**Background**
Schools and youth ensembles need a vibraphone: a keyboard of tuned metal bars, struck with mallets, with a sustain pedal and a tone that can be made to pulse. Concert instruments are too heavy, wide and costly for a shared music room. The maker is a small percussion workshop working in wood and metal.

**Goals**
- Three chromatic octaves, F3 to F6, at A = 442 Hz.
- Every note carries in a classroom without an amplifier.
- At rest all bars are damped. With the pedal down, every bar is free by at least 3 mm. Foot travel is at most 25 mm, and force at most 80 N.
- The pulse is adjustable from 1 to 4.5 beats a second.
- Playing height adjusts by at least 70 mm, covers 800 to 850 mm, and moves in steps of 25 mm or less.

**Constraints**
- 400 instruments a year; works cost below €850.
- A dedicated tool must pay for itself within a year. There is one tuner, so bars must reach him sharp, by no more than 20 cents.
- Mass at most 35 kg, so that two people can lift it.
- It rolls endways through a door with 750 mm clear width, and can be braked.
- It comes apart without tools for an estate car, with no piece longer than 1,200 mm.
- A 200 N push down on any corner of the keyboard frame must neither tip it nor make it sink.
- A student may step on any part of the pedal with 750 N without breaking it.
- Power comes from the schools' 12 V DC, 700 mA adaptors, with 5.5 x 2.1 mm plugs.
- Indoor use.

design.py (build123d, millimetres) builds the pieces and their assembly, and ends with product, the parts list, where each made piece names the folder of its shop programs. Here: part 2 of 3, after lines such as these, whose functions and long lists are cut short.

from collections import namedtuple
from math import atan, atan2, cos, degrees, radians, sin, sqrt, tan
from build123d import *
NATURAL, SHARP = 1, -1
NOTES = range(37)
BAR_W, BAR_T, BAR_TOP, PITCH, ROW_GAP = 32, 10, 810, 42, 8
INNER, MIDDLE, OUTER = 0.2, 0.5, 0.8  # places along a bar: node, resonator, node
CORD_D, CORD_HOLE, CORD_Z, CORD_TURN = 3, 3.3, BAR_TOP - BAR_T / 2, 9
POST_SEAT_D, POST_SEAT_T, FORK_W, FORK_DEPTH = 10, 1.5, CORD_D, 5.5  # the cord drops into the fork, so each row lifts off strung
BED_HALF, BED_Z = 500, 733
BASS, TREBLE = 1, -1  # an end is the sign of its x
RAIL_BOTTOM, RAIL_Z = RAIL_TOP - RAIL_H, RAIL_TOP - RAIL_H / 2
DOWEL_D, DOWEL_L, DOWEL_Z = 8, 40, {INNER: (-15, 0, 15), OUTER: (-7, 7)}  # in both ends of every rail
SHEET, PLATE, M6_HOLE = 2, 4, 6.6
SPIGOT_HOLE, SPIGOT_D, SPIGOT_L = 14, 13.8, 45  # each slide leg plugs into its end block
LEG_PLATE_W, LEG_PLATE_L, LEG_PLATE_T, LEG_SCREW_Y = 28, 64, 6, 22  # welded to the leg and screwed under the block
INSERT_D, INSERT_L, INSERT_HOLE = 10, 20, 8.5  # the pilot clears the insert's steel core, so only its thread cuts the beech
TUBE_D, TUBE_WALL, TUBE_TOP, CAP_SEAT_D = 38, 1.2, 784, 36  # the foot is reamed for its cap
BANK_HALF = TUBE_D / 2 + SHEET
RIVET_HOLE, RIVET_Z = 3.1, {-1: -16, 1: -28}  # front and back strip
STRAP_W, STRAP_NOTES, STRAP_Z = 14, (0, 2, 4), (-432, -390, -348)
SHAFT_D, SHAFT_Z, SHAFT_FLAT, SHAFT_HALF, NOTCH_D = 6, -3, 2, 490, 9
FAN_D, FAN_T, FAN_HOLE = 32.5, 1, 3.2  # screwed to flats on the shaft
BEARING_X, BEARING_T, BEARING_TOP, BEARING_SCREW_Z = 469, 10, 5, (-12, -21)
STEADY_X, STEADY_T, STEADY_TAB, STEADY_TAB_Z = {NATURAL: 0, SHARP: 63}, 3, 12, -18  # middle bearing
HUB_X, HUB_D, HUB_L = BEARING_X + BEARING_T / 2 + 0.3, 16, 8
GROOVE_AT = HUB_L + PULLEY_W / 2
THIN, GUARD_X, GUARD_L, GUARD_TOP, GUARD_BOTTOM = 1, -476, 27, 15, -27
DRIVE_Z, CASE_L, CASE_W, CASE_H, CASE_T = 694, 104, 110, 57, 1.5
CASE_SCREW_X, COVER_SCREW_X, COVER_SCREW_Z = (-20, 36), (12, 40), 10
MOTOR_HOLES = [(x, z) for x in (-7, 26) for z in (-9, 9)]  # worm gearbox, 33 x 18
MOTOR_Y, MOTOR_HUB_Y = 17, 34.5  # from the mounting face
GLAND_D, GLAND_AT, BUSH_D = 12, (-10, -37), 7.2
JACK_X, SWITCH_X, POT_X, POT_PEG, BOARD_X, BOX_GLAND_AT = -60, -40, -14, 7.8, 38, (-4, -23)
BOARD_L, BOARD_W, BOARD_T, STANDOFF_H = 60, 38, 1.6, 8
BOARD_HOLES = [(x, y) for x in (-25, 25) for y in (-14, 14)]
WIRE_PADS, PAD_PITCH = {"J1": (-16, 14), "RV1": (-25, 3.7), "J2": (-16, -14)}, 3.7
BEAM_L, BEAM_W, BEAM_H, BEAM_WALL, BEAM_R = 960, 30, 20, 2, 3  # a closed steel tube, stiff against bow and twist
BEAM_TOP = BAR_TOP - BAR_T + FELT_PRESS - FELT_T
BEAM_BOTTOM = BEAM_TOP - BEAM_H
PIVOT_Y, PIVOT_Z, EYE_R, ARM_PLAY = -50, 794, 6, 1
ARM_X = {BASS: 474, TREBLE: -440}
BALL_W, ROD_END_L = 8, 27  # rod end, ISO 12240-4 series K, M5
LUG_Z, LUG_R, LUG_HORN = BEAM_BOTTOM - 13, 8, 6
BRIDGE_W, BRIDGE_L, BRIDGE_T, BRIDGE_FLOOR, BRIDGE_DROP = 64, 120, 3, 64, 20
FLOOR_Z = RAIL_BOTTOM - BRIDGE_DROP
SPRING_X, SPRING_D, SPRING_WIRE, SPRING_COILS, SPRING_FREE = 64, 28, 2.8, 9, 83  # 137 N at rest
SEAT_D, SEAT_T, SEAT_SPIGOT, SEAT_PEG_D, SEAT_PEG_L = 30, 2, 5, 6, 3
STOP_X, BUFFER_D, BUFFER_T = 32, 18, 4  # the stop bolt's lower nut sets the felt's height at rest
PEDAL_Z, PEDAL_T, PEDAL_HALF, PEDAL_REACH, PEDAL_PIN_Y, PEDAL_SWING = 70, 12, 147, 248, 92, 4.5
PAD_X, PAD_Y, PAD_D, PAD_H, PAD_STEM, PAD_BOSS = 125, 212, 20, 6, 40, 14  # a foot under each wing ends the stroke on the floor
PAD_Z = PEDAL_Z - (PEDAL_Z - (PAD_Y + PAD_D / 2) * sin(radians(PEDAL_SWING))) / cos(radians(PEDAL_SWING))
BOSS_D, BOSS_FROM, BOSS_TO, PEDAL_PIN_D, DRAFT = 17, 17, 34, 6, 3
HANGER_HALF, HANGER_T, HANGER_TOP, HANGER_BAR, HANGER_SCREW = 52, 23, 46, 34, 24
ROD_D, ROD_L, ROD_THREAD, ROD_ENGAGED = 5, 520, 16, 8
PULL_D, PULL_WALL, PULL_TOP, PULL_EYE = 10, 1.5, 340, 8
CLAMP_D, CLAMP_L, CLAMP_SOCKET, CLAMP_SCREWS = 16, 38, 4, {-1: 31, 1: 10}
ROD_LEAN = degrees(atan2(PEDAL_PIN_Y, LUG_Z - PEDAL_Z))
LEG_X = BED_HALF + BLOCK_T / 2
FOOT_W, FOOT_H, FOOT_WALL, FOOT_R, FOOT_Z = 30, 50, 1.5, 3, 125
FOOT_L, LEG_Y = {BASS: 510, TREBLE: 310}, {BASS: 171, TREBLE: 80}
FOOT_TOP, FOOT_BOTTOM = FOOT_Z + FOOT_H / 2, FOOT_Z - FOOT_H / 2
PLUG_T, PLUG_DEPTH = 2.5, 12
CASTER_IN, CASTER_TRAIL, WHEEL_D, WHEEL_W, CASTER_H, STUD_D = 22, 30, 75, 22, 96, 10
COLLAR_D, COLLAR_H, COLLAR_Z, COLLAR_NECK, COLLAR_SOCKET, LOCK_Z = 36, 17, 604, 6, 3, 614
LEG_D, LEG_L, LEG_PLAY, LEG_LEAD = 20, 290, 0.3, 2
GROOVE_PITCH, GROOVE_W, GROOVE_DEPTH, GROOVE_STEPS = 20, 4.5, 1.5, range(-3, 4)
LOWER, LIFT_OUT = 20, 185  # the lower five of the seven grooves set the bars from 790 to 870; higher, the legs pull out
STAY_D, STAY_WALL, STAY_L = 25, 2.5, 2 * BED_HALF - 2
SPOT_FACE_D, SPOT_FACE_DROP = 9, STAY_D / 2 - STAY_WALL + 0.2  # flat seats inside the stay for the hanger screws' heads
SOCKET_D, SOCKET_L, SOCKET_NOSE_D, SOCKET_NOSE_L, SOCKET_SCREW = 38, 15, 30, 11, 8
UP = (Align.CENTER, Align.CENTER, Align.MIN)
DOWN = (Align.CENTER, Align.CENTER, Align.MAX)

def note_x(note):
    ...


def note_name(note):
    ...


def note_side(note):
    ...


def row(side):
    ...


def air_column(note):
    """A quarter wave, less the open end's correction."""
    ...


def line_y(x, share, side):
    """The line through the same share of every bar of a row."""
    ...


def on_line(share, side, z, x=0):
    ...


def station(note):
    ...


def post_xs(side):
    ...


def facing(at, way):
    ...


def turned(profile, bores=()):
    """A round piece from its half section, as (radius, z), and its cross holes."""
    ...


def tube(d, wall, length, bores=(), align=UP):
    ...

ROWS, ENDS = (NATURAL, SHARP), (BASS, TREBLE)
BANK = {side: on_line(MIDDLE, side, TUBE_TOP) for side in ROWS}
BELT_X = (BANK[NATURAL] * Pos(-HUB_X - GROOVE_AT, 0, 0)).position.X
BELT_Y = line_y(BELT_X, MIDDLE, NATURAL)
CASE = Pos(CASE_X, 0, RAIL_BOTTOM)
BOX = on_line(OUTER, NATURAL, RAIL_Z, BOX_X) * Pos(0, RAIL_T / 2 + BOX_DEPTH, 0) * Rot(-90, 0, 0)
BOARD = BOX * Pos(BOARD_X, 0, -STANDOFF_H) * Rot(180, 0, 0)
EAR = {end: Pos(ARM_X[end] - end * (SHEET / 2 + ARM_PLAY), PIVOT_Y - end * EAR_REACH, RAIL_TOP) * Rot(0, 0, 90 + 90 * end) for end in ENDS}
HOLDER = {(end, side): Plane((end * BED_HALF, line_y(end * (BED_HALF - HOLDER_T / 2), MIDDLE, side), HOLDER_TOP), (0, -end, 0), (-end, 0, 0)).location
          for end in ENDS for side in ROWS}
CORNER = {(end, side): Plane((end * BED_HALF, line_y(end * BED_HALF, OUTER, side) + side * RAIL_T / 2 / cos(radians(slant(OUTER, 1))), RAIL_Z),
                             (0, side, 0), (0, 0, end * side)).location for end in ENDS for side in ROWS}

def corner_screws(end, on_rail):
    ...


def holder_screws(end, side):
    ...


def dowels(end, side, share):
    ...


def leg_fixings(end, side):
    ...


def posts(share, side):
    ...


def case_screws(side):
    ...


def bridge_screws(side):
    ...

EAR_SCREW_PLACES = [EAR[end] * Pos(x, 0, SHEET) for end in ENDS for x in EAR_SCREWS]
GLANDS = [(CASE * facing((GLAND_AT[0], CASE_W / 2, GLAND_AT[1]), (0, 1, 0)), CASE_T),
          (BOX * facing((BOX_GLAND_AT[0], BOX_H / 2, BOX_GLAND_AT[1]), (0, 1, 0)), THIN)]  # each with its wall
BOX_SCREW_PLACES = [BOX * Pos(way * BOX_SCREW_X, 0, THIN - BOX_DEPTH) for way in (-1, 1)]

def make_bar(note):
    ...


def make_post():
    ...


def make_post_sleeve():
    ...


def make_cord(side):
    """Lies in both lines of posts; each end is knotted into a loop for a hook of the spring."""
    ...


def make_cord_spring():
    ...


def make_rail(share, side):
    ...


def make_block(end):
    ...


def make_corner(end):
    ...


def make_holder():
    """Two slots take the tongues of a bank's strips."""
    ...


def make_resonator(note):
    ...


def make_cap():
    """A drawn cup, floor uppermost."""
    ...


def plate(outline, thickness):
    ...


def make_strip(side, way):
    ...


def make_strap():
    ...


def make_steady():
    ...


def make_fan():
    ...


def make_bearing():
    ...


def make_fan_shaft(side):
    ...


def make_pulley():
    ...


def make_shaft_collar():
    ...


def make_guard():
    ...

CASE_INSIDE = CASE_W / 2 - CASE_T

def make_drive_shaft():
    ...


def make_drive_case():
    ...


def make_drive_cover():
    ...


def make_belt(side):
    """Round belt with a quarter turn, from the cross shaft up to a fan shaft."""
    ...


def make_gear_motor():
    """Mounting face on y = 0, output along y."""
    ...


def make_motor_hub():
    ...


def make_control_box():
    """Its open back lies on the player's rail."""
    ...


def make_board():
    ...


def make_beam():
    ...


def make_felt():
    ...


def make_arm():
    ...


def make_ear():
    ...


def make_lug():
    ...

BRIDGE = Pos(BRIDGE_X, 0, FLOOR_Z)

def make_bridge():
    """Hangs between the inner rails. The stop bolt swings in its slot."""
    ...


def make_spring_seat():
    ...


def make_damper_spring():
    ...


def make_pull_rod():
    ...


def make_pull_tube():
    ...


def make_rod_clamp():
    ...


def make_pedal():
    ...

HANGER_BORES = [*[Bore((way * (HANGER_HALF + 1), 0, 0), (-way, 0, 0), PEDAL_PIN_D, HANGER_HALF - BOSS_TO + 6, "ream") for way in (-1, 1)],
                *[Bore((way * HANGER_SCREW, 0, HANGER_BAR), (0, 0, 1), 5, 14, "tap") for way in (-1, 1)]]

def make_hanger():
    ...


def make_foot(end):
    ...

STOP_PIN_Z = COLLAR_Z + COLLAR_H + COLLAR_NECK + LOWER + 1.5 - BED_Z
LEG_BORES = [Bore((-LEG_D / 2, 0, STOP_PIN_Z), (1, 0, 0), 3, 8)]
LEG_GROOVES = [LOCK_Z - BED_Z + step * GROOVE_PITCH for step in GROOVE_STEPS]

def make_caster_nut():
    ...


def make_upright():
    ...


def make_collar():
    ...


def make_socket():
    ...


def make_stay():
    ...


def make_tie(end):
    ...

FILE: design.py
def make_slide_leg():
    r, neck, lip = LEG_D / 2, LEG_D / 2 - GROOVE_DEPTH, GROOVE_W / 2 + GROOVE_DEPTH
    grooves = [point for z in LEG_GROOVES for point in ((r, z - lip), (neck, z - GROOVE_W / 2), (neck, z + GROOVE_W / 2), (r, z + lip))]
    spigot = [(r, -LEG_PLATE_T), (SPIGOT_D / 2, -LEG_PLATE_T), (SPIGOT_D / 2, SPIGOT_L - 1), (SPIGOT_D / 2 - 1, SPIGOT_L), (0, SPIGOT_L)]
    return turned([(0, -LEG_L), (r - LEG_LEAD, -LEG_L), (r, LEG_LEAD - LEG_L), *grooves, *spigot], LEG_BORES)


def leg_plate_outline():
    with BuildSketch() as leg_plate:
        RectangleRounded(LEG_PLATE_W, LEG_PLATE_L, 3)
        Circle(SPIGOT_HOLE / 2, mode=Mode.SUBTRACT)
        with GridLocations(0, 2 * LEG_SCREW_Y, 1, 2):
            Circle(M6_HOLE / 2, mode=Mode.SUBTRACT)
    return leg_plate.sketch


def make_leg_plate():
    return plate(leg_plate_outline(), LEG_PLATE_T)


# Bought parts
def make_plug():
    """Its ribs are drawn as they sit, bent back in the tube."""
    inside = (FOOT_W - 2 * FOOT_WALL, FOOT_H - 2 * FOOT_WALL)
    with BuildPart() as plug:
        with BuildSketch():
            RectangleRounded(FOOT_W, FOOT_H, FOOT_R)
        extrude(amount=-PLUG_T)
        with BuildSketch():
            RectangleRounded(inside[0] - 3, inside[1] - 3, 1)
        extrude(amount=PLUG_DEPTH)
        with BuildSketch(*[Plane.XY.offset(z) for z in (3, 6.5, 10)]):
            RectangleRounded(inside[0] + 0.08, inside[1] + 0.08, FOOT_R - FOOT_WALL + 0.04)
        extrude(amount=1.2)
        Box(inside[0] - 7, inside[1] - 7, PLUG_DEPTH, align=UP, mode=Mode.SUBTRACT)
    return plug.part


def make_rod_end():
    with BuildPart() as housing:
        Cylinder(9, 6, rotation=(0, 90, 0))
        add(turned([(0, -8), (2.9, -8), (4.5, -15), (4.5, -ROD_END_L), (ROD_D / 2, -ROD_END_L), (ROD_D / 2, 10 - ROD_END_L), (0, 10 - ROD_END_L)]))
        Sphere(5.6, mode=Mode.SUBTRACT)
    return housing.part


def make_rod_end_ball():
    with BuildPart() as ball:
        Sphere(5.55)
        Box(12, 12, BALL_W, mode=Mode.INTERSECT)
        Hole(ROD_D / 2 + 0.01)
    return ball.part


def make_gland():
    with BuildPart() as gland:
        add(make_stepped((GLAND_D, -8, 5.5), (16.7, 5.5, 17), (14, 17, 22)))
        add(make_hex(15, 3.5, GLAND_D))
        Hole(2)
    return gland.part


def make_caster_stem():
    with BuildPart() as stem:
        add(turned([(0, -14), (4, -14), (4, -8), (18, -8), (18, -6), (14, -3), (0, -3)]))
        with BuildSketch():
            RegularPolygon(11, 6)
        extrude(amount=-3)
        Cylinder(STUD_D / 2, 15, align=UP)
    return stem.part


def make_caster_fork(braked):
    top, axle, half = CASTER_H - 8.1, (CASTER_TRAIL, WHEEL_D / 2), WHEEL_W / 2 + 1.5
    with BuildPart() as fork:
        with BuildSketch(Plane.XZ):
            Polygon((-16, top - 4), (-16, top - 10), (axle[0] - 5.5, axle[1] - 4), (axle[0] + 7, axle[1]), (axle[0] + 3, top - 4), align=None)
            with Locations(axle):
                Circle(7)
        extrude(amount=half + 2, both=True)
        Box(4 * CASTER_TRAIL, 2 * half, top - 6, align=UP, mode=Mode.SUBTRACT)
        with Locations((0, 0, top)):
            Cylinder(18, 6, align=DOWN)
            Cylinder(4.1, 6, align=DOWN, mode=Mode.SUBTRACT)
        with Locations(Location((axle[0], 0, axle[1]), (90, 0, 0))):
            Cylinder(4, 2 * half + 8)
        if braked:
            with Locations([facing((axle[0], way * half, axle[1]), (0, way, 0)) for way in (-1, 1)]):
                Cylinder(19, 1.5)
            with Locations(Location((axle[0] + 12, half + 1, axle[1] + 6), (0, -25, 0))):
                Box(62, 2, 9)
    return fork.part


def make_wheel():
    with BuildPart() as wheel:
        Cylinder(WHEEL_D / 2, WHEEL_W)
        fillet(wheel.edges().filter_by(GeomType.CIRCLE), 7)
        with Locations((0, 0, -WHEEL_W / 2), (0, 0, WHEEL_W / 2)):
            Torus(22, 3, mode=Mode.SUBTRACT)
        Hole(4.1)
    return wheel.part


def make_wing_screw(d, length):
    """DIN 316."""
    with BuildPart() as screw:
        add(turned([(0, -length), (d / 3, -length), (d / 2, d / 6 - length), (d / 2, 0), (d, 0), (0.75 * d, 1.3 * d), (0, 1.3 * d)]))
        with BuildSketch(Plane.XZ):
            with Locations(Location((1.45 * d, 1.55 * d), 42), Location((-1.45 * d, 1.55 * d), -42)):
                Ellipse(1.5 * d, 0.6 * d)
        extrude(amount=d / 5, both=True)
    return screw.part


def make_pan_screw(d, length, head_d, head_h, point):
    with BuildPart() as screw:
        add(turned([(0, -length), (d / 2 - point / 2, -length), (d / 2, point - length), (d / 2, 0), (head_d / 2, 0),
                    (head_d / 2, head_h / 2), (head_d / 3, head_h), (0, head_h)]))
        with Locations((0, 0, head_h)):
            Box(head_d / 2, d / 5, head_h, mode=Mode.SUBTRACT)
            Box(d / 5, head_d / 2, head_h, mode=Mode.SUBTRACT)
    return screw.part


def make_hex(across, height, bore=0, shank=(0, 0)):
    with BuildPart() as piece:
        with BuildSketch():
            RegularPolygon(across / 2, 6, major_radius=False)
        extrude(amount=height)
        if bore:
            Hole(bore / 2)
        else:
            Cylinder(shank[0] / 2, shank[1], align=DOWN)
    return piece.part


def make_rivet(grip):
    return turned([(0, -grip - 1.8), (1.7, -grip - 1.3), (2.65, -grip), (1.5, -grip), (1.5, 0), (2.65, 0), (1.7, 1.3), (0, 1.8)])


def make_stepped(*steps, bore=0):
    """A round part from (diameter, from z, to z) steps."""
    return turned([(bore / 2, steps[0][1]), *[(d / 2, z) for d, *zs in steps for z in zs], (bore / 2, steps[-1][2])])


def make_switch():
    with BuildPart() as switch:
        Box(19, 12.7, 11, align=DOWN)
        Box(21, 15, 2, align=UP)
        with Locations((-3.5, 0, -11), (3.5, 0, -11)):
            Box(0.8, 4.8, 6, align=DOWN)
        with BuildSketch(Plane.XZ):
            Polygon((-8.3, 2), (8.3, 2), (8.3, 5), (-8.3, 3), align=None)
        extrude(amount=5, both=True)
    return switch.part


def make_power_socket():
    """For a 5.5 x 2.1 barrel plug."""
    return turned([(0, -13), (3.25, -13), (3.25, -8), (4, -8), (4, 0), (5, 0), (5, 2), (2.9, 2), (2.9, -8.5), (1, -8.5), (1, 0), (0, 0)])


def make_pot():
    with BuildPart() as pot:
        add(make_stepped((16.5, -9, 0), (7, 0, 6.5)))
        with Locations([(x, 11, -3) for x in (-5, 0, 5)]):
            Box(2, 10, 0.5)
        with Locations((POT_PEG, 0, -1)):
            Box(1.2, 2.5, 3.3, align=UP)
        Cylinder(3.03, 7, align=UP, mode=Mode.SUBTRACT)
    return pot.part


if __name__ == "__main__":
    def bar(note):
        x = note_x(note)
        return Pos(x, line_y(x, MIDDLE, note_side(note)), BAR_TOP - BAR_T) * make_bar(note)

    def mouth(note):
        return BANK[note_side(note)] * Pos(station(note), 0, 0)

    def resonator(note):
        return mouth(note) * make_resonator(note)

    def strip(side, way):
        return BANK[side] * Pos(0, way * (BANK_HALF - SHEET / 2) + SHEET / 2, 0) * Rot(90, 0, 0) * make_strip(side, way)

    def hub(side, end):
        return BANK[side] * Plane((end * HUB_X, 0, SHAFT_Z), (0, 1, 0), (end, 0, 0)).location

    def set_screw_in(place, z=HUB_L / 2):
        return place * facing((SHAFT_FLAT + 5, 0, z), (1, 0, 0))

    def wings(at, way, span):
        return Plane(at, span, way).location

    banked = row(NATURAL) + row(SHARP)
    ends_sides = [(end, side) for end in ENDS for side in ROWS]
    all_posts = [place for side in ROWS for share in (INNER, OUTER) for place in posts(share, side)]
    all_dowels = [(end, side, share, place) for end, side in ends_sides for share in DOWEL_Z for place in dowels(end, side, share)]
    all_fixings = [place for key in ends_sides for place in leg_fixings(*key)]
    leg_at = [Pos(end * LEG_X, side * LEG_Y[end], 0) for end, side in ends_sides]
    caster_at = [Pos(end * LEG_X, side * (FOOT_L[end] / 2 - CASTER_IN), 0) for end, side in ends_sides]
    flat_of = [mouth(note) * facing((0, SHAFT_FLAT, SHAFT_Z), (0, 1, 0)) for note in banked]
    drive_hub = {side: Plane((BELT_X, side * (BELT_Y - GROOVE_AT), DRIVE_Z), (0, 0, -1), (0, side, 0)).location for side in ROWS}
    motor_at = Pos(BELT_X, -CASE_INSIDE, DRIVE_Z)
    motor_hub_at = Plane(motor_at.position, (0, 0, -1), (0, 1, 0)).location
    pot_at = BOX * Pos(POT_X, 0, -THIN)
    pull_at = Location((0, PEDAL_PIN_Y, PEDAL_Z), (ROD_LEAN, 0, 0))
    rod_at = Location((0, 0, LUG_Z), (ROD_LEAN, 0, 0))
    spring_seats = [facing((SPRING_X, 0, BEAM_BOTTOM), (0, 0, -1)), Pos(SPRING_X, 0, FLOOR_Z)]

    buffer_at = facing((STOP_X, 0, FLOOR_Z - BRIDGE_T), (0, 0, -1))
    clamp_at = pull_at * Pos(0, 0, PULL_TOP - CLAMP_SOCKET)
    leg_screws = [place * wings((0, side * (LEG_D / 2 - GROOVE_DEPTH + 16), LOCK_Z), (0, side, 0), (0, 0, 1)) for place, (_, side) in zip(leg_at, ends_sides)]
    stay_screws = [wings((end * (BED_HALF - SOCKET_SCREW), 0, FOOT_Z - sqrt((STAY_D / 2 - STAY_WALL) ** 2 - 2 ** 2) + 40), (0, 0, 1), (0, 1, 0)) for end in ENDS]
    rod_screws = [clamp_at * wings((way * (ROD_D / 2 + 10), 0, z), (way, 0, 0), (0, 0, 1)) for way, z in CLAMP_SCREWS.items()]
    pivot_screws = [facing((ARM_X[end] - end * (SHEET / 2 + ARM_PLAY), PIVOT_Y, PIVOT_Z), (end, 0, 0)) for end in ENDS]

    post, post_sleeve, cord_spring, cap, fan = make_post(), make_post_sleeve(), make_cord_spring(), make_cap(), make_fan()
    holder, bearing, steady, guard, pulley, shaft_collar = make_holder(), make_bearing(), make_steady(), make_guard(), make_pulley(), make_shaft_collar()
    arm, ear, plug, upright, collar, socket = make_arm(), make_ear(), make_plug(), make_upright(), make_collar(), make_socket()
    slide_leg, caster_nut, caster_stem, wheel = make_slide_leg(), make_caster_nut(), make_caster_stem(), make_wheel()
    rivet, set_screw = make_rivet(3.4), make_stepped((4, -5, 0))
    short_screw, long_screw = (make_pan_screw(3.5, length, 6.6, 2.9, 2.8) for length in (13, 19))
    cover_screw, small_screw = (make_pan_screw(2.9, length, 5.5, 2.4, 2.3) for length in (6.5, 13))

    m3_screw = make_pan_screw(3, 6, 5.6, 2.4, 0.4)

    assembly = Compound(children=[
        bar(0),  # Bar F3-1
        bar(1),  # Bar F#3-1
        bar(2),  # Bar G3-1
        bar(3),  # Bar G#3-1
        bar(4),  # Bar A3-1
        bar(5),  # Bar A#3-1
        bar(6),  # Bar B3-1
        bar(7),  # Bar C4-1
        bar(8),  # Bar C#4-1
        bar(9),  # Bar D4-1
        bar(10),  # Bar D#4-1
        bar(11),  # Bar E4-1
        bar(12),  # Bar F4-1
        bar(13),  # Bar F#4-1
        bar(14),  # Bar G4-1
        bar(15),  # Bar G#4-1
        bar(16),  # Bar A4-1
        bar(17),  # Bar A#4-1
        bar(18),  # Bar B4-1
        bar(19),  # Bar C5-1
        bar(20),  # Bar C#5-1
        bar(21),  # Bar D5-1
        bar(22),  # Bar D#5-1
        bar(23),  # Bar E5-1
        bar(24),  # Bar F5-1
        bar(25),  # Bar F#5-1
        bar(26),  # Bar G5-1
        bar(27),  # Bar G#5-1
        bar(28),  # Bar A5-1
        bar(29),  # Bar A#5-1
        bar(30),  # Bar B5-1
        bar(31),  # Bar C6-1
        bar(32),  # Bar C#6-1
        bar(33),  # Bar D6-1
        bar(34),  # Bar D#6-1
        bar(35),  # Bar E6-1
        bar(36),  # Bar F6-1
        Pos(0, 0, CORD_Z) * make_cord(NATURAL),  # Natural cord-1
        Pos(0, 0, CORD_Z) * make_cord(SHARP),  # Sharp cord-1
        *[Pos(x, line_y(x, MIDDLE, side), CORD_Z) * cord_spring for side in ROWS for x in [post_xs(side)[-1] + CORD_TURN]],  # Cord spring
        *[place * post for place in all_posts],  # Post
        *[place * Pos(0, 0, POST_SEAT_T) * post_sleeve for place in all_posts],  # Post sleeve
        on_line(INNER, NATURAL, RAIL_Z) * make_rail(INNER, NATURAL),  # Natural inner rail-1
        on_line(OUTER, NATURAL, RAIL_Z) * make_rail(OUTER, NATURAL),  # Natural outer rail-1
        on_line(INNER, SHARP, RAIL_Z) * make_rail(INNER, SHARP),  # Sharp inner rail-1
        on_line(OUTER, SHARP, RAIL_Z) * make_rail(OUTER, SHARP),  # Sharp outer rail-1
        Pos(LEG_X, 0, BED_Z) * make_block(BASS),  # Bass end block-1
        Pos(-LEG_X, 0, BED_Z) * make_block(TREBLE),  # Treble end block-1
        *[place * make_stepped((DOWEL_D, -DOWEL_L / 2, DOWEL_L / 2)) for *_, place in all_dowels],  # Dowel
        *[CORNER[BASS, side] * make_corner(BASS) for side in ROWS],  # Bass corner bracket
        *[CORNER[TREBLE, side] * make_corner(TREBLE) for side in ROWS],  # Treble corner bracket
        *[CORNER[end, side] * place * short_screw for end, side in ends_sides for place in corner_screws(end, True)],  # Rail screw
        *[CORNER[end, side] * place * long_screw for end, side in ends_sides for place in corner_screws(end, False)],  # Block screw
        *[HOLDER[key] * holder for key in ends_sides],  # Bank holder
        *[place * long_screw for key in ends_sides for place in holder_screws(*key)],  # Holder screw
        resonator(0),  # Resonator F3-1
        resonator(1),  # Resonator F#3-1
        resonator(2),  # Resonator G3-1
        resonator(3),  # Resonator G#3-1
        resonator(4),  # Resonator A3-1
        resonator(5),  # Resonator A#3-1
        resonator(6),  # Resonator B3-1
        resonator(7),  # Resonator C4-1
        resonator(8),  # Resonator C#4-1
        resonator(9),  # Resonator D4-1
        resonator(10),  # Resonator D#4-1
        resonator(11),  # Resonator E4-1
        resonator(12),  # Resonator F4-1
        resonator(13),  # Resonator F#4-1
        resonator(14),  # Resonator G4-1
        resonator(15),  # Resonator G#4-1
        resonator(16),  # Resonator A4-1
        resonator(17),  # Resonator A#4-1
        resonator(18),  # Resonator B4-1
        resonator(19),  # Resonator C5-1
        resonator(20),  # Resonator C#5-1
        resonator(21),  # Resonator D5-1
        resonator(22),  # Resonator D#5-1
        resonator(23),  # Resonator E5-1
        resonator(24),  # Resonator F5-1
        resonator(25),  # Resonator F#5-1
        resonator(26),  # Resonator G5-1
        resonator(27),  # Resonator G#5-1
        resonator(28),  # Resonator A5-1
        resonator(29),  # Resonator A#5-1
        resonator(30),  # Resonator B5-1
        resonator(31),  # Resonator C6-1
        resonator(32),  # Resonator C#6-1
        resonator(33),  # Resonator D6-1
        resonator(34),  # Resonator D#6-1
        resonator(35),  # Resonator E6-1
        resonator(36),  # Resonator F6-1
        *[mouth(note) * Pos(0, 0, -air_column(note)) * cap for note in banked],  # Resonator cap
        strip(NATURAL, -1),  # Natural front strip-1
        strip(NATURAL, 1),  # Natural back strip-1
        strip(SHARP, -1),  # Sharp front strip-1
        strip(SHARP, 1),  # Sharp back strip-1
        BANK[NATURAL] * Pos(0, -TUBE_D / 2, 0) * Rot(90, 0, 0) * make_strap(),  # Resonator strap-1
        *[mouth(note) * facing((0, way * BANK_HALF, z), (0, way, 0)) * rivet for way, z in RIVET_Z.items() for note in banked],  # Bank rivet
        *[mouth(note) * facing((0, -BANK_HALF, z), (0, -1, 0)) * rivet for note, z in zip(STRAP_NOTES, STRAP_Z)],  # Strap rivet
        *[BANK[side] * Plane.YZ.offset(STEADY_X[side] - STEADY_T / 2).location * steady for side in ROWS],  # Middle bearing
        *[BANK[side] * Pos(end * BEARING_X, 0, 0) * bearing for end, side in ends_sides],  # End bearing
        *[BANK[side] * facing((end * BEARING_X, way * (BANK_HALF + THIN * (end == TREBLE)), z), (0, way, 0)) * small_screw
          for way in (-1, 1) for end, side in ends_sides for z in BEARING_SCREW_Z],  # Bearing screw
        *[BANK[side] * Pos(GUARD_X, 0, 0) * guard for side in ROWS],  # Pulley guard
        BANK[NATURAL] * Pos(0, 0, SHAFT_Z) * Rot(-90, 0, 0) * make_fan_shaft(NATURAL),  # Natural fan shaft-1
        BANK[SHARP] * Pos(0, 0, SHAFT_Z) * Rot(-90, 0, 0) * make_fan_shaft(SHARP),  # Sharp fan shaft-1
        *[place * fan for place in flat_of],  # Fan
        *[place * Pos(0, 0, FAN_T) * m3_screw for place in flat_of],  # Fan screw
        *[hub(side, BASS) * shaft_collar for side in ROWS],  # Shaft collar
        *[place * pulley for place in (hub(NATURAL, TREBLE), hub(SHARP, TREBLE), *drive_hub.values())],  # Pulley
        *[set_screw_in(place) * set_screw for place in (*[hub(side, end) for end, side in ends_sides], *drive_hub.values())],  # Set screw
        set_screw_in(motor_hub_at, MOTOR_HUB_Y) * set_screw,  # Set screw-7
        Pos(BELT_X, BELT_Y, DRIVE_Z) * make_belt(NATURAL),  # Natural belt-1
        Pos(BELT_X, -BELT_Y, DRIVE_Z) * make_belt(SHARP),  # Sharp belt-1
        Plane((BELT_X, 0, DRIVE_Z), (0, 1, 0), (0, 0, -1)).location * make_drive_shaft(),  # Drive shaft-1
        motor_at * make_gear_motor(),  # Gear motor-1
        motor_hub_at * make_motor_hub(),  # Gear motor hub-1
        *[motor_at * facing((x, -CASE_T, z), (0, -1, 0)) * m3_screw for x, z in MOTOR_HOLES],  # Motor screw
        facing((BELT_X, CASE_W / 2, DRIVE_Z), (0, 1, 0)) * make_stepped((7.8, -2.6, -CASE_T), (BUSH_D, -CASE_T, 0), (11, 0, 0.6), bore=SHAFT_D + 0.1),  # Drive bush-1
        CASE * make_drive_case(),  # Drive case-1
        *[place * long_screw for side in ROWS for place in case_screws(side)],  # Case screw
        CASE * Pos(0, 0, -CASE_H) * make_drive_cover(),  # Drive cover-1
        *[CASE * facing((x, side * CASE_W / 2, COVER_SCREW_Z - CASE_H), (0, side, 0)) * cover_screw for side in ROWS for x in COVER_SCREW_X],  # Cover screw
        *[place * make_gland() for place, _ in GLANDS],  # Cable gland
        *[place * Pos(0, 0, -wall - 5) * make_hex(17, 5, GLAND_D) for place, wall in GLANDS],  # Gland nut
        BOX * make_control_box(),  # Control box-1
        *[place * short_screw for place in BOX_SCREW_PLACES],  # Box screw
        BOARD * make_board(),  # Speed board-1
        *[BOARD * Pos(x, y, -STANDOFF_H) * tube(4.2, 0.6, STANDOFF_H) for x, y in BOARD_HOLES],  # Standoff
        *[BOARD * Pos(x, y, BOARD_T) * m3_screw for x, y in BOARD_HOLES],  # Board screw
        BOX * Pos(JACK_X, 0, 0) * make_power_socket(),  # Power socket-1
        BOX * Pos(JACK_X, 0, -THIN - 4) * make_hex(13, 4, 8),  # Socket nut-1
        BOX * Pos(SWITCH_X, 0, 0) * Rot(0, 0, 90) * make_switch(),  # Power switch-1
        pot_at * make_pot(),  # Speed control-1
        pot_at * make_stepped((6, 0, 18)),  # Speed control spindle-1
        pot_at * Pos(0, 0, THIN) * make_hex(10, 2, 7),  # Speed control nut-1
        pot_at * turned([(3, 7.5), (10, 7.5), (8, 21), (0, 21), (0, 18), (3, 18)]),  # Speed knob-1
        Pos(0, 0, BEAM_TOP) * make_beam(),  # Damper beam-1
        Pos(0, 0, BEAM_TOP) * make_felt(),  # Damper felt-1
        *[Plane((ARM_X[end] - SHEET / 2, 0, BEAM_TOP), (0, 1, 0), (1, 0, 0)).location * arm for end in ENDS],  # Damper arm
        Plane((BALL_W / 2, 0, LUG_Z), (0, 1, 0), (1, 0, 0)).location * make_lug(),  # Rod lug-1
        *[EAR[end] * ear for end in ENDS],  # Pivot bracket
        *[place * small_screw for place in EAR_SCREW_PLACES],  # Pivot bracket screw
        *[place * make_stepped((4, -8, 0), (5, 0, SHEET + 2 * ARM_PLAY), (9, SHEET + 2 * ARM_PLAY, 8)) for place in pivot_screws],  # Pivot screw
        *[place * Pos(0, 0, -SHEET) * Rot(180, 0, 0) * make_hex(7, 5, 4) for place in pivot_screws],  # Pivot nut
        BRIDGE * make_bridge(),  # Spring bridge-1
        *[place * long_screw for side in ROWS for place in bridge_screws(side)],  # Bridge screw
        *[place * make_spring_seat() for place in spring_seats],  # Spring seat
        Pos(SPRING_X, 0, FLOOR_Z + SEAT_T) * make_damper_spring(),  # Damper spring-1
        Pos(STOP_X, 0, BEAM_BOTTOM + BEAM_WALL) * make_hex(10, 4, shank=(6, 80)),  # Stop bolt-1
        facing((STOP_X, 0, BEAM_BOTTOM), (0, 0, -1)) * make_hex(10, 7, 6),  # Stop nut-1
        buffer_at * Pos(0, 0, BUFFER_T + 1.6) * make_hex(10, 7, 6),  # Stop nut-2
        buffer_at * make_stepped((BUFFER_D, 0, BUFFER_T), bore=6),  # Stop buffer-1
        buffer_at * make_stepped((BUFFER_D, BUFFER_T, BUFFER_T + 1.6), bore=6.4),  # Stop washer-1
        rod_at * make_rod_end(),  # Rod end-1
        facing((0, 0, LUG_Z), (1, 0, 0)) * make_rod_end_ball(),  # Rod end ball-1
        facing((-BALL_W / 2, 0, LUG_Z), (-1, 0, 0)) * make_hex(8, 3.5, shank=(5, 20)),  # Rod end bolt-1
        facing((BALL_W / 2 + PLATE, 0, LUG_Z), (1, 0, 0)) * make_hex(8, 6.2, 5),  # Rod end nut-1
        rod_at * Pos(0, 0, ROD_ENGAGED - ROD_END_L) * make_pull_rod(),  # Pull rod-1
        rod_at * Pos(0, 0, -ROD_END_L - 2.5) * make_hex(8, 2.5, 5),  # Rod nut-1
        pull_at * Pos(0, 0, -PULL_EYE) * make_pull_tube(),  # Pull tube-1
        clamp_at * make_rod_clamp(),  # Rod clamp-1
        *[place * make_wing_screw(5, 10) for place in rod_screws],  # Rod wing screw
        facing((-15, PEDAL_PIN_Y, PEDAL_Z), (1, 0, 0)) * tube(4.08, 0.8, 30),  # Rod pin-1
        Pos(0, 0, PEDAL_Z) * make_pedal(),  # Pedal-1
        *[Pos(way * PAD_X, PAD_Y, PAD_Z) * make_stepped((PAD_D, 0, PAD_H), (8, PAD_H, PAD_H + PAD_STEM)) for way in (-1, 1)],  # Pedal foot
        *[facing((way * PAD_X, PAD_Y, PEDAL_Z - PEDAL_T / 2 - PAD_BOSS), (0, 0, -1)) * make_hex(13, 4, 8) for way in (-1, 1)],  # Pedal foot nut
        Pos(0, 0, PEDAL_Z) * make_hanger(),  # Pedal hanger-1
        *[facing((way * HANGER_HALF, 0, PEDAL_Z), (-way, 0, 0)) * make_stepped((PEDAL_PIN_D + 0.08, 0, 16), (PEDAL_PIN_D, 16, 32)) for way in (-1, 1)],  # Pedal pin
        *[Pos(way * HANGER_SCREW, 0, FOOT_Z - SPOT_FACE_DROP) * make_stepped((5, -16, 0), (8.5, 0, 5)) for way in (-1, 1)],  # Hanger screw
        Plane((0, 0, FOOT_Z), (0, 0, 1), (1, 0, 0)).location * make_stay(),  # Pedal stay-1
        *[Plane((end * BED_HALF, 0, FOOT_Z), (0, 0, 1), (-end, 0, 0)).location * socket for end in ENDS],  # Stay socket
        *[place * make_wing_screw(6, 16) for place in leg_screws],  # Wing screw
        *[place * make_wing_screw(6, 40) for place in stay_screws],  # Stay wing screw
        Pos(LEG_X, 0, FOOT_Z) * make_foot(BASS),  # Bass foot-1
        Pos(-LEG_X, 0, FOOT_Z) * make_foot(TREBLE),  # Treble foot-1
        *[Plane((end * LEG_X, side * FOOT_L[end] / 2, FOOT_Z), (1, 0, 0), (0, -side, 0)).location * plug for end, side in ends_sides],  # Foot plug
        *[place * Pos(0, 0, FOOT_TOP) * upright for place in leg_at],  # Upright
        *[place * Pos(0, 0, COLLAR_Z) * Rot(0, 0, side * 90) * collar for place, (_, side) in zip(leg_at, ends_sides)],  # Leg collar
        Pos(LEG_X, 0, COLLAR_Z + COLLAR_H) * make_tie(BASS),  # Bass tie-1
        Pos(-LEG_X, 0, COLLAR_Z + COLLAR_H) * make_tie(TREBLE),  # Treble tie-1
        *[place * Pos(0, 0, BED_Z) * slide_leg for place in leg_at],  # Slide leg

        *[place * Pos(0, 0, BED_Z - LEG_PLATE_T) * make_leg_plate() for place in leg_at],  # Leg plate
        *[place * tube(INSERT_D, (INSERT_D - 6) / 2, INSERT_L, align=DOWN) for place in all_fixings],  # Leg insert
        *[place * Pos(0, 0, LEG_PLATE_T) * make_stepped((6, -20, 0), (10, 0, 6)) for place in all_fixings],  # Leg screw
        *[place * facing((-LEG_D / 2 + 7, 0, BED_Z + STOP_PIN_Z), (-1, 0, 0)) * tube(3.08, 0.6, 10) for place in leg_at],  # Stop pin
        *[place * Pos(0, 0, FOOT_BOTTOM) * caster_nut for place in caster_at],  # Caster socket
        *[place * Pos(0, 0, CASTER_H) * caster_stem for place in caster_at[1::2]],  # Caster stem
        *[place * make_caster_fork(False) for place in caster_at[1::2]],  # Caster fork

        *[place * Pos(CASTER_TRAIL, 0, WHEEL_D / 2) * Rot(90, 0, 0) * wheel for place in caster_at[1::2]],  # Caster wheel
        *[place * Pos(0, 0, CASTER_H) * caster_stem for place in caster_at[::2]],  # Braked caster stem
        *[place * make_caster_fork(True) for place in caster_at[::2]],  # Braked caster fork
        *[place * Pos(CASTER_TRAIL, 0, WHEEL_D / 2) * Rot(90, 0, 0) * wheel for place in caster_at[::2]],  # Braked caster wheel
    ])

    def copies(piece, last, first=1):
        return [f"{piece}-{n}" for n in range(first, last + 1)]

    def one(*pieces):
        return [f"{piece}-1" for piece in pieces]

    def made(material, finish, *pieces, **more):
        return {piece: {"folder": piece.lower().replace(" ", "_").replace("#", "s"), "material": material, "finish": finish, **more} for piece in pieces}

    def bought(name, *pieces, **more):
        return {piece: {"bought": name, **more} for piece in pieces}

    def thread(male, d, pitch, start, stop):
        return {"male": male, "d": d, "pitch": pitch, "from": start, "to": stop}

    def put(names, way, travel=60):
        return {"put": names, "from": way, "travel": travel}

    def way_of(place, way=(0, 0, 1)):
        return (place * Pos(*way)).position - place.position

    def screwed(names, places, travel=30):
        return [put([name], way_of(place), travel) for name, place in zip(names, places)]

    def group(name, steps):
        return {"group": name, "steps": steps}

    def joint(name, kind, on, at, axis, **more):
        return {"name": name, "type": kind, "on": on, "moves": name, "at": at, "axis": axis, **more}

    def lead(finish, *stops):
        return {"d": 1.4, "finish": finish, "through": [["bed", (place * Pos(*at)).position, way_of(place, way)] for place, at, way in stops]}

    def pad(part, number):
        x, y = WIRE_PADS[part]
        step = (number - 1) * PAD_PITCH
        return BOARD, (x, y - step, BOARD_T) if part == "RV1" else (x + step, y, BOARD_T)

    above, below, right, left, behind, before = (0, 0, 1), (0, 0, -1), (1, 0, 0), (-1, 0, 0), (0, 1, 0), (0, -1, 0)
    row_name, end_name = {NATURAL: "Natural", SHARP: "Sharp"}, {BASS: "Bass", TREBLE: "Treble"}
    bars = {side: [f"Bar {note_name(note)}-1" for note in row(side)] for side in ROWS}
    tubes = {side: [f"Resonator {note_name(note)}-1" for note in row(side)] for side in ROWS}
    rail_of = {(side, share): f"{row_name[side]} {word} rail-1" for side in ROWS for share, word in ((INNER, "inner"), (OUTER, "outer"))}
    post_lines = [(side, share) for side, share in rail_of for _ in post_xs(side)]
    strips = {side: one(f"{row_name[side]} front strip", f"{row_name[side]} back strip") for side in ROWS}
    casters = [(f"{'Braked caster' if side == NATURAL else 'Caster'} %s-{1 + (end == TREBLE)}", f"{end_name[end]} {'rear' if side == NATURAL else 'front'}".lower())
               for end, side in ends_sides]

    def in_bank(piece, side, skip=0):
        return [f"{piece}-{skip + banked.index(note) + 1}" for note in row(side)]

    def leg_frame(n, end):
        pair, name = (2 * n - 1, 2 * n), end_name[end]
        return group(f"{name} leg frame", [
            put(one(f"{name} foot"), above), put([f"Caster socket-{k}" for k in pair], below), put([f"Stay socket-{n}"], (-end, 0, 0)),
            put([f"Upright-{k}" for k in pair], above), put([f"Leg collar-{k}" for k in pair], above), put(one(f"{name} tie"), above),
            *[put([f"Foot plug-{k}"], (0, side, 0)) for k, side in zip(pair, ROWS)],
            *[put([casters[k - 1][0] % part for part in ("stem", "fork", "wheel")], below) for k in pair]])

    def bank(n, side):
        name, lengthwise, across = row_name[side], way_of(BANK[side], right), way_of(BANK[side], behind)
        strap = [put(one("Resonator strap"), -across), put(copies("Strap rivet", 3), -across)] if side == NATURAL else []
        return [
            group(f"{name} fans", [
                put(one(f"{name} fan shaft"), above), put(in_bank("Fan", side), across), put(in_bank("Fan screw", side), across),
                put([f"End bearing-{n}"], lengthwise), put([f"End bearing-{n + 2}"], -lengthwise), put([f"Shaft collar-{n}"], lengthwise),
                put([f"Pulley-{n}"], -lengthwise), put([f"Set screw-{n}", f"Set screw-{n + 2}"], across)]),
            group(f"{name} bank", [
                put(strips[side][:1], above), put(tubes[side], across), put(in_bank("Bank rivet", side), -across), put([f"Middle bearing-{n}"], across),
                put(strips[side][1:], across), put(in_bank("Bank rivet", side, len(NOTES)), across), *strap, put(in_bank("Resonator cap", side), below),
                put([f"@{name} fans"], above), put([f"Pulley guard-{n}"], above),
                *[put([f"Bearing screw-{first + 2 * n + k}" for k in (-1, 0, 3, 4)], way * across) for first, way in ((0, -1), (8, 1))]]),
            put([f"@{name} bank"], above, 560)]

    def strung(n, side):
        name = row_name[side]
        return [group(f"{name} row", [put(bars[side], above), {"put": one(f"{name} cord"), "in_place": "threaded"}, put([f"Cord spring-{n}"], above)]),
                put([f"@{name} row"], above)]

    pieces = {
        **made("aluminium 6061-T6", "#d8d9df aluminium", *[f"Bar {note_name(note)}" for note in NOTES]),
        **made("aluminium 6063-T6", "aluminium", *[f"Resonator {note_name(note)}" for note in NOTES]),
        **made("aluminium 5052-H32", "aluminium", "Resonator cap", "Fan", "Resonator strap", *[name[:-2] for side in ROWS for name in strips[side]]),
        **made("aluminium 6061-T6", "#202024 aluminium", "Pulley"),
        **made("aluminium A356-T6", "black paint", "Pedal"),
        **made("aluminium A356", "black paint", "Pedal hanger", threads=[thread(False, 5, 0.8, bore.at, Vector(bore.at) + (0, 0, 8.5)) for bore in HANGER_BORES[2:]]),
        **made("beech", "black paint", *[name[:-2] for name in rail_of.values()], "Bass end block", "Treble end block"),
        **made("cold-heading steel C10C", "zinc steel", "Post"),
        **made("rubber EPDM", "dark grey rubber", "Post sleeve"),
        **made("rubber EPDM", "black rubber", "Bank holder"),
        **made("acetal (POM)", "black plastic", "End bearing", "Middle bearing", "Spring seat"),
        **made("felt", "#1d3038 felt", "Damper felt"),
        **made("brass C360", "brass", "Shaft collar"),
        **made("free-cutting steel 11SMnPb30", "zinc steel", "Natural fan shaft", "Sharp fan shaft"),
        **made("steel C45", "zinc steel", "Drive shaft"),  # the belts bend it at every turn
        **made("spring steel", "blackened steel", "Damper spring"),
        **made("steel DC01", "black paint", "Bass corner bracket", "Treble corner bracket", "Pulley guard", "Drive case", "Drive cover", "Control box"),
        **made("structural steel S355", "zinc steel", "Pivot bracket"),
        **made("structural steel S355", "black paint", "Pedal stay"),
        **made("mild steel S235", "blackened steel", "Pull rod", "Slide leg", "Leg plate"),
        **made("mild steel S235", "black paint", "Pull tube", "Rod clamp", "Stay socket", "Bass foot", "Treble foot",
               "Upright", "Leg collar", "Bass tie", "Treble tie", "Caster socket", "Damper beam", "Damper arm", "Rod lug", "Spring bridge"),
        **made("FR4", "green", "Speed board"),
        **bought("braided cord 3 mm", "Natural cord", "Sharp cord", finish="#7a1f26 fabric", material="fabric", grams=12),
        **bought("extension spring 0.9 x 8, 42 free", "Cord spring", finish="chrome", material="spring steel", grams=5),
        # The belts have a bore of 70, and are stretched by 9 % on their pulleys
        **bought("round belt 3 mm, endless, 220 long", "Natural belt", "Sharp belt", finish="#6b4a3a rubber", material="rubber", grams=2),
        **bought("worm gear motor 12 V DC 4 W 160 rpm, 6 mm hollow shaft", "Gear motor", finish="zinc steel", material="steel", grams=160,
                 threads=[thread(False, 3, 0.5, (x, 0, z), (x, 8, z)) for x, z in MOTOR_HOLES]),
        **bought("worm gear motor 12 V DC 4 W 160 rpm, 6 mm hollow shaft", "Gear motor hub", finish="steel", material="steel", grams=15,
                 threads=[thread(False, 4, 0.7, (HUB_D / 2, 0, MOTOR_HUB_Y), (SHAFT_D / 2, 0, MOTOR_HUB_Y))]),
        **bought("slit clip bearing, 6 mm shaft, 7.2 hole in 1.5 sheet", "Drive bush", finish="black plastic", material="acetal (POM)", grams=0.1, flexible=True),
        **bought("GLAND M12", "Cable gland", finish="black plastic"),
        **bought("gland lock nut M12x1.5", "Gland nut", finish="black plastic", material="PA6", grams=1, threads=[thread(False, GLAND_D, 1.5, (0, 0, 0), (0, 0, 5))]),
        **bought("ribbed tube insert 50 x 30, for walls of 1 to 2.5", "Foot plug", finish="black plastic", material="HDPE", grams=7),
        **bought("rod end M5 female, ISO 12240-4 series K", "Rod end", finish="zinc steel", material="steel", grams=15,
                 threads=[thread(False, ROD_D, 0.8, (0, 0, -ROD_END_L), (0, 0, 10 - ROD_END_L))]),
        **bought("rod end M5 female, ISO 12240-4 series K", "Rod end ball", finish="steel", material="steel", grams=3),
        **bought("grooved pin ISO 8745 6x32", "Pedal pin", finish="steel", material="steel", grams=7),
        **bought("spring pin ISO 8752 4x30", "Rod pin", finish="blackened steel", material="spring steel", grams=2),
        **bought("spring pin ISO 8752 3x10", "Stop pin", finish="blackened steel", material="spring steel", grams=0.4),
        **bought("potentiometer 16 mm 50 kOhm linear", "Speed control", finish="zinc steel", material="steel", grams=7, threads=[thread(True, 7, 0.75, (0, 0, 0), (0, 0, 6.5))]),
        **bought("potentiometer 16 mm 50 kOhm linear", "Speed control spindle", finish="aluminium", material="aluminium", grams=2),
        **bought("panel nut M7x0.75", "Speed control nut", finish="zinc steel", material="steel", grams=1, threads=[thread(False, 7, 0.75, (0, 0, 0), (0, 0, 2))]),
        **bought("push-on knob 20 mm for a 6 mm knurled spindle", "Speed knob", finish="black plastic", material="ABS", grams=3),
        **bought("beech dowel 8 x 40", "Dowel", finish="beech", material="beech", grams=1),
        **bought("screw-in insert for wood M6 x 20, 10 outside", "Leg insert", finish="zinc steel", material="steel", grams=6,
                 threads=[thread(male, d, pitch, (0, 0, 0), (0, 0, -INSERT_L)) for male, d, pitch in ((True, INSERT_D, -2.5), (False, 6, 1))]),
        **bought("levelling foot M8 x 40, rubber base 20", "Pedal foot", finish="blackened steel", material="steel", grams=20,
                 threads=[thread(True, 8, 1.25, (0, 0, PAD_H), (0, 0, PAD_H + PAD_STEM))]),
        **bought("rubber washer 6 x 18 x 4", "Stop buffer", finish="black rubber", material="rubber EPDM", grams=1),
        **bought("large washer ISO 7093 M6", "Stop washer", finish="zinc steel", material="steel", grams=3),
        **bought("shoulder screw 5 x 4, M4", "Pivot screw", finish="zinc steel", material="steel", grams=3, threads=[thread(True, 4, 0.7, (0, 0, 0), (0, 0, -8))]),
        **{piece: {"bought": f"wing screw DIN 316 M{d}x{length}", "finish": "blackened steel", "material": "steel", "grams": grams,
                   "threads": [thread(True, d, pitch, (0, 0, 0), (0, 0, -length))]}
           for piece, d, pitch, length, grams in (("Wing screw", 6, 1, 16, 12), ("Stay wing screw", 6, 1, 40, 16), ("Rod wing screw", 5, 0.8, 10, 7))},
        **{f"{kind} {part}": {"bought": f"swivel caster 75 mm, M10 stem{brake}", "finish": finish, "material": material, "grams": grams, **more}
           for kind, brake in (("Caster", ""), ("Braked caster", ", side brake"))
           for part, finish, material, grams, more in (("stem", "zinc steel", "steel", 50, {"threads": [thread(True, STUD_D, 1.5, (0, 0, 0), (0, 0, 15))]}),
                                                       ("fork", "zinc steel", "steel", 130, {}), ("wheel", "black rubber", "rubber", 120, {}))},
        **bought("RIVET 3x3.4", "Bank rivet", "Strap rivet"),
        **bought("TAPPING 3.5x13", "Rail screw", "Box screw", finish="blackened steel"),
        **bought("TAPPING 3.5x19", "Block screw", "Holder screw", "Case screw", "Bridge screw", finish="blackened steel"),
        **bought("TAPPING 2.9x6.5", "Cover screw", finish="blackened steel"),
        **bought("TAPPING 2.9x13", "Bearing screw", "Pivot bracket screw"),
        **bought("ISO7045 M3x6", "Fan screw", "Motor screw", "Board screw"), **bought("ISO4026 M4x5", "Set screw"),
        **bought("ISO4762 M5x16", "Hanger screw", finish="blackened steel"), **bought("ISO4762 M6x20", "Leg screw", finish="blackened steel"),
        **bought("ISO4017 M6x80", "Stop bolt"), **bought("ISO7040 M6", "Stop nut"), **bought("ISO4035 M8", "Pedal foot nut", finish="blackened steel"),
        **bought("ISO4017 M5x20", "Rod end bolt"), **bought("ISO7040 M5", "Rod end nut"), **bought("ISO4035 M5", "Rod nut"),
        **bought("ISO10511 M4", "Pivot nut"), **bought("ISO4035 M8x1", "Socket nut"),
        **bought("STANDOFF M3x8", "Standoff"), **bought("SWITCH rocker", "Power switch"),
        **bought("JACK 5.5x2.1", "Power socket"),  # for a plug-in 12 V, 700 mA adaptor
    }

    # The stay's wing screws come out for transport, but count as part of the stand
    bodies = {
        "stand": one("Bass foot", "Treble foot"),
        "bed": [*bars[NATURAL], *bars[SHARP], *tubes[NATURAL], *tubes[SHARP], *rail_of.values(), *strips[NATURAL], *strips[SHARP],
                *one("Natural cord", "Sharp cord", "Bass end block", "Treble end block", "Resonator strap", "Natural belt", "Sharp belt", "Gear motor",
                     "Drive bush", "Drive case", "Drive cover", "Control box", "Speed board", "Power socket", "Socket nut", "Power switch",
                     "Speed control", "Speed control nut", "Spring bridge", "Damper spring"), "Spring seat-2",
                *[copy for piece, count in {
                    "Post": len(all_posts), "Post sleeve": len(all_posts), "Resonator cap": len(NOTES), "Bank rivet": 2 * len(NOTES), "Cord spring": 2,
                    "Dowel": len(all_dowels), "Bass corner bracket": 2, "Treble corner bracket": 2, "Rail screw": 8, "Block screw": 8, "Bank holder": 4,
                    "Holder screw": 8, "Slide leg": 4, "Leg plate": 4, "Leg insert": 8, "Leg screw": 8, "Stop pin": 4, "Strap rivet": 3, "Middle bearing": 2, "End bearing": 4,
                    "Bearing screw": 16, "Pulley guard": 2, "Motor screw": 4, "Case screw": 4, "Cover screw": 4, "Cable gland": 2, "Gland nut": 2, "Box screw": 2,
                    "Standoff": 4, "Board screw": 4, "Pivot bracket": 2, "Pivot bracket screw": 4, "Pivot screw": 2, "Pivot nut": 2,
                    "Bridge screw": 4}.items() for copy in copies(piece, count)]],
        "pedal": [*one("Pedal", "Rod pin"), *copies("Pedal foot", 2), *copies("Pedal foot nut", 2)],
        "pull tube": one("Pull tube", "Rod clamp"),
        "pull rod": one("Pull rod", "Rod nut", "Rod end"),
        "damper": [*one("Damper beam", "Damper felt", "Rod lug", "Spring seat", "Stop bolt", "Stop buffer", "Stop washer", "Rod end ball", "Rod end bolt", "Rod end nut"),
                   *copies("Damper arm", 2), *copies("Stop nut", 2)],
        "drive": [*one("Drive shaft", "Gear motor hub"), *copies("Pulley", 4, 3), *copies("Set screw", 7, 5)],
        "speed": one("Speed control spindle", "Speed knob"),
        **{f"{row_name[side]} fans".lower(): [f"{row_name[side]} fan shaft-1", *in_bank("Fan", side), *in_bank("Fan screw", side),
                                              f"Shaft collar-{n}", f"Pulley-{n}", f"Set screw-{n}", f"Set screw-{n + 2}"] for n, side in enumerate(ROWS, 1)},
        **{f"leg lock {n}": [f"Wing screw-{n}"] for n in range(1, 5)},
        **{f"rod lock {n}": [f"Rod wing screw-{n}"] for n in (1, 2)},
        **{f"{name} {body}": [caster % part] for caster, name in casters for body, part in (("swivel", "fork"), ("wheel", "wheel"))},
    }

    # Fan, set, motor, board and hanger screws and the caster stems go in with thread locker, which has no join
    joins = [
        *[[post, rail_of[line], "press"] for post, line in zip(copies("Post", len(all_posts)), post_lines)],
        *[[f"Post sleeve-{n}", f"Post-{n}", "press"] for n in range(1, len(all_posts) + 1)],
        *[[cap, tube, "press"] for side in ROWS for cap, tube in zip(in_bank("Resonator cap", side), tubes[side])],  # pressed in to a depth gauge, and tapped to pitch
        *[[f"{row_name[side]} cord-1", sleeve, "rests"] for sleeve, (side, _) in zip(copies("Post sleeve", len(all_posts)), post_lines)],
        *[[f"{row_name[side]} cord-1", f"Cord spring-{n}", "tie"] for n, side in enumerate(ROWS, 1)],
        *[[f"Dowel-{n}", piece, "glue"] for n, (end, side, share, _) in enumerate(all_dowels, 1) for piece in (rail_of[side, share], f"{end_name[end]} end block-1")],
        *[[name, f"Bank holder-{n}", "rests"] for n, (_, side) in enumerate(ends_sides, 1) for name in strips[side]],
        *[pair for n, (end, _) in enumerate(ends_sides, 1) for foot in one(f"{end_name[end]} foot") for pair in (  # MIG welds
            [f"Upright-{n}", foot, "weld"], [f"Caster socket-{n}", foot, "weld"], [f"Leg collar-{n}", f"Upright-{n}", "weld"],
            [f"{end_name[end]} tie-1", f"Leg collar-{n}", "weld"], [f"Leg plate-{n}", f"Slide leg-{n}", "weld"],
            [f"Foot plug-{n}", foot, "press"], [f"Stop pin-{n}", f"Slide leg-{n}", "press"])],
        ["Stay socket-1", "Bass foot-1", "weld"], ["Stay socket-2", "Treble foot-1", "weld"],
        ["Rod clamp-1", "Pull tube-1", "solder"],  # torch brazed
        ["Pedal pin-1", "Pedal hanger-1", "press"], ["Pedal pin-2", "Pedal hanger-1", "press"], ["Rod pin-1", "Pedal-1", "press"],
        *[[piece, "Damper beam-1", "weld"] for piece in (*copies("Damper arm", 2), "Rod lug-1")],  # TIG welds
        ["Damper felt-1", "Damper beam-1", "glue"], ["Spring seat-1", "Damper beam-1", "press"], ["Spring seat-2", "Spring bridge-1", "press"],
        *[[standoff, "Control box-1", "press"] for standoff in copies("Standoff", 4)],
        ["Power switch-1", "Control box-1", "snap"], ["Speed knob-1", "Speed control spindle-1", "press"],
        ["Drive bush-1", "Drive case-1", "snap"],
    ]

    loosened = {"pedal": 0, "damper": 0, **{f"{lock} lock {n}": 720 for lock, count in (("leg", 4), ("rod", 2)) for n in range(1, count + 1)}}
    locked = {"bed": 0, "pull rod": 0}
    joints = [
        joint("bed", "slide", "stand", (LEG_X, LEG_Y[BASS], LOCK_Z), above, range=[-LOWER, LIFT_OUT], comes_out=True,
              after=loosened, holds_by=["Wing screw-1", "Slide leg-1"]),  # all four wing screws hold, each in a groove
        joint("pedal", "hinge", "stand", (0, 0, PEDAL_Z), left, range=[0, PEDAL_SWING], after=locked),
        joint("pull tube", "hinge", "pedal", pull_at.position, right),
        joint("pull rod", "slide", "pull tube", clamp_at.position, way_of(pull_at), range=[-LOWER, LIFT_OUT], comes_out=True,
              after=loosened, holds_by=["Rod wing screw-1", "Pull rod-1"]),  # both wing screws hold
        joint("damper", "hinge", "pull rod", rod_at.position, left),  # this is the rod end's ball: the damper swings on its two pivot screws, in the loop
        joint("drive", "hinge", "bed", (BELT_X, 0, DRIVE_Z), behind),
        joint("speed", "hinge", "bed", pot_at.position, way_of(BOX), range=[-150, 150]),
        *[joint(f"{row_name[side]} fans".lower(), "hinge", "bed", hub(side, TREBLE).position, way_of(BANK[side], right)) for side in ROWS],
        *[joint(f"leg lock {n}", "screw", "stand", place.position, way_of(place), pitch=1, range=[0, 3600], comes_out=True) for n, place in enumerate(leg_screws, 1)],
        *[joint(f"rod lock {n}", "screw", "pull tube", place.position, way_of(place), pitch=0.8, range=[0, 2520], comes_out=True) for n, place in enumerate(rod_screws, 1)],
        *[joint(f"{name} swivel", "hinge", "stand", place.position + (0, 0, CASTER_H - 10), above) for (_, name), place in zip(casters, caster_at)],
        *[joint(f"{name} wheel", "hinge", f"{name} swivel", place.position + (CASTER_TRAIL, 0, WHEEL_D / 2), behind) for (_, name), place in zip(casters, caster_at)],
    ]

    panel = way_of(BOX)
    order = [
        leg_frame(1, BASS), leg_frame(2, TREBLE),
        group("stay", [put(one("Pedal stay"), above), put(one("Pedal hanger"), below), put(copies("Hanger screw", 2), above)]),
        put(["@Treble leg frame"], above), put(["@stay"], right), put(["@Bass leg frame"], right), put(copies("Stay wing screw", 2), above),
        group("damper", [put(one("Damper beam"), above), put(one("Rod lug"), below), put(copies("Damper arm", 2), before),
                         put(one("Rod end", "Rod end ball"), below), put(one("Rod end bolt"), left, 22), put(one("Rod end nut"), right),
                         put(one("Stop bolt"), above, 110), put(["Stop nut-1"], below, 90), put(["Spring seat-1"], below), put(one("Damper felt"), above)]),
        group("bridge", [put(one("Spring bridge"), above), put(["Spring seat-2"], above), put(one("Damper spring"), above)]),
        group("controller", [put(one("Control box"), panel), put(copies("Standoff", 4), panel), put(one("Power socket", "Power switch"), panel),
                             put(one("Socket nut"), -panel), put(one("Speed control", "Speed control spindle"), -panel), put(one("Speed control nut"), panel),
                             put(one("Speed knob"), panel), put(one("Speed board"), -panel), put(copies("Board screw", 4), -panel),
                             put(["Cable gland-2"], below), {"put": ["Gland nut-2"], "path": [(0, 0, 10), -40 * panel]}]),
        *[group(f"leg {n}", [put([f"Slide leg-{n}"], above), put([f"Leg plate-{n}"], above), put([f"Stop pin-{n}"], left)]) for n in range(1, 5)],
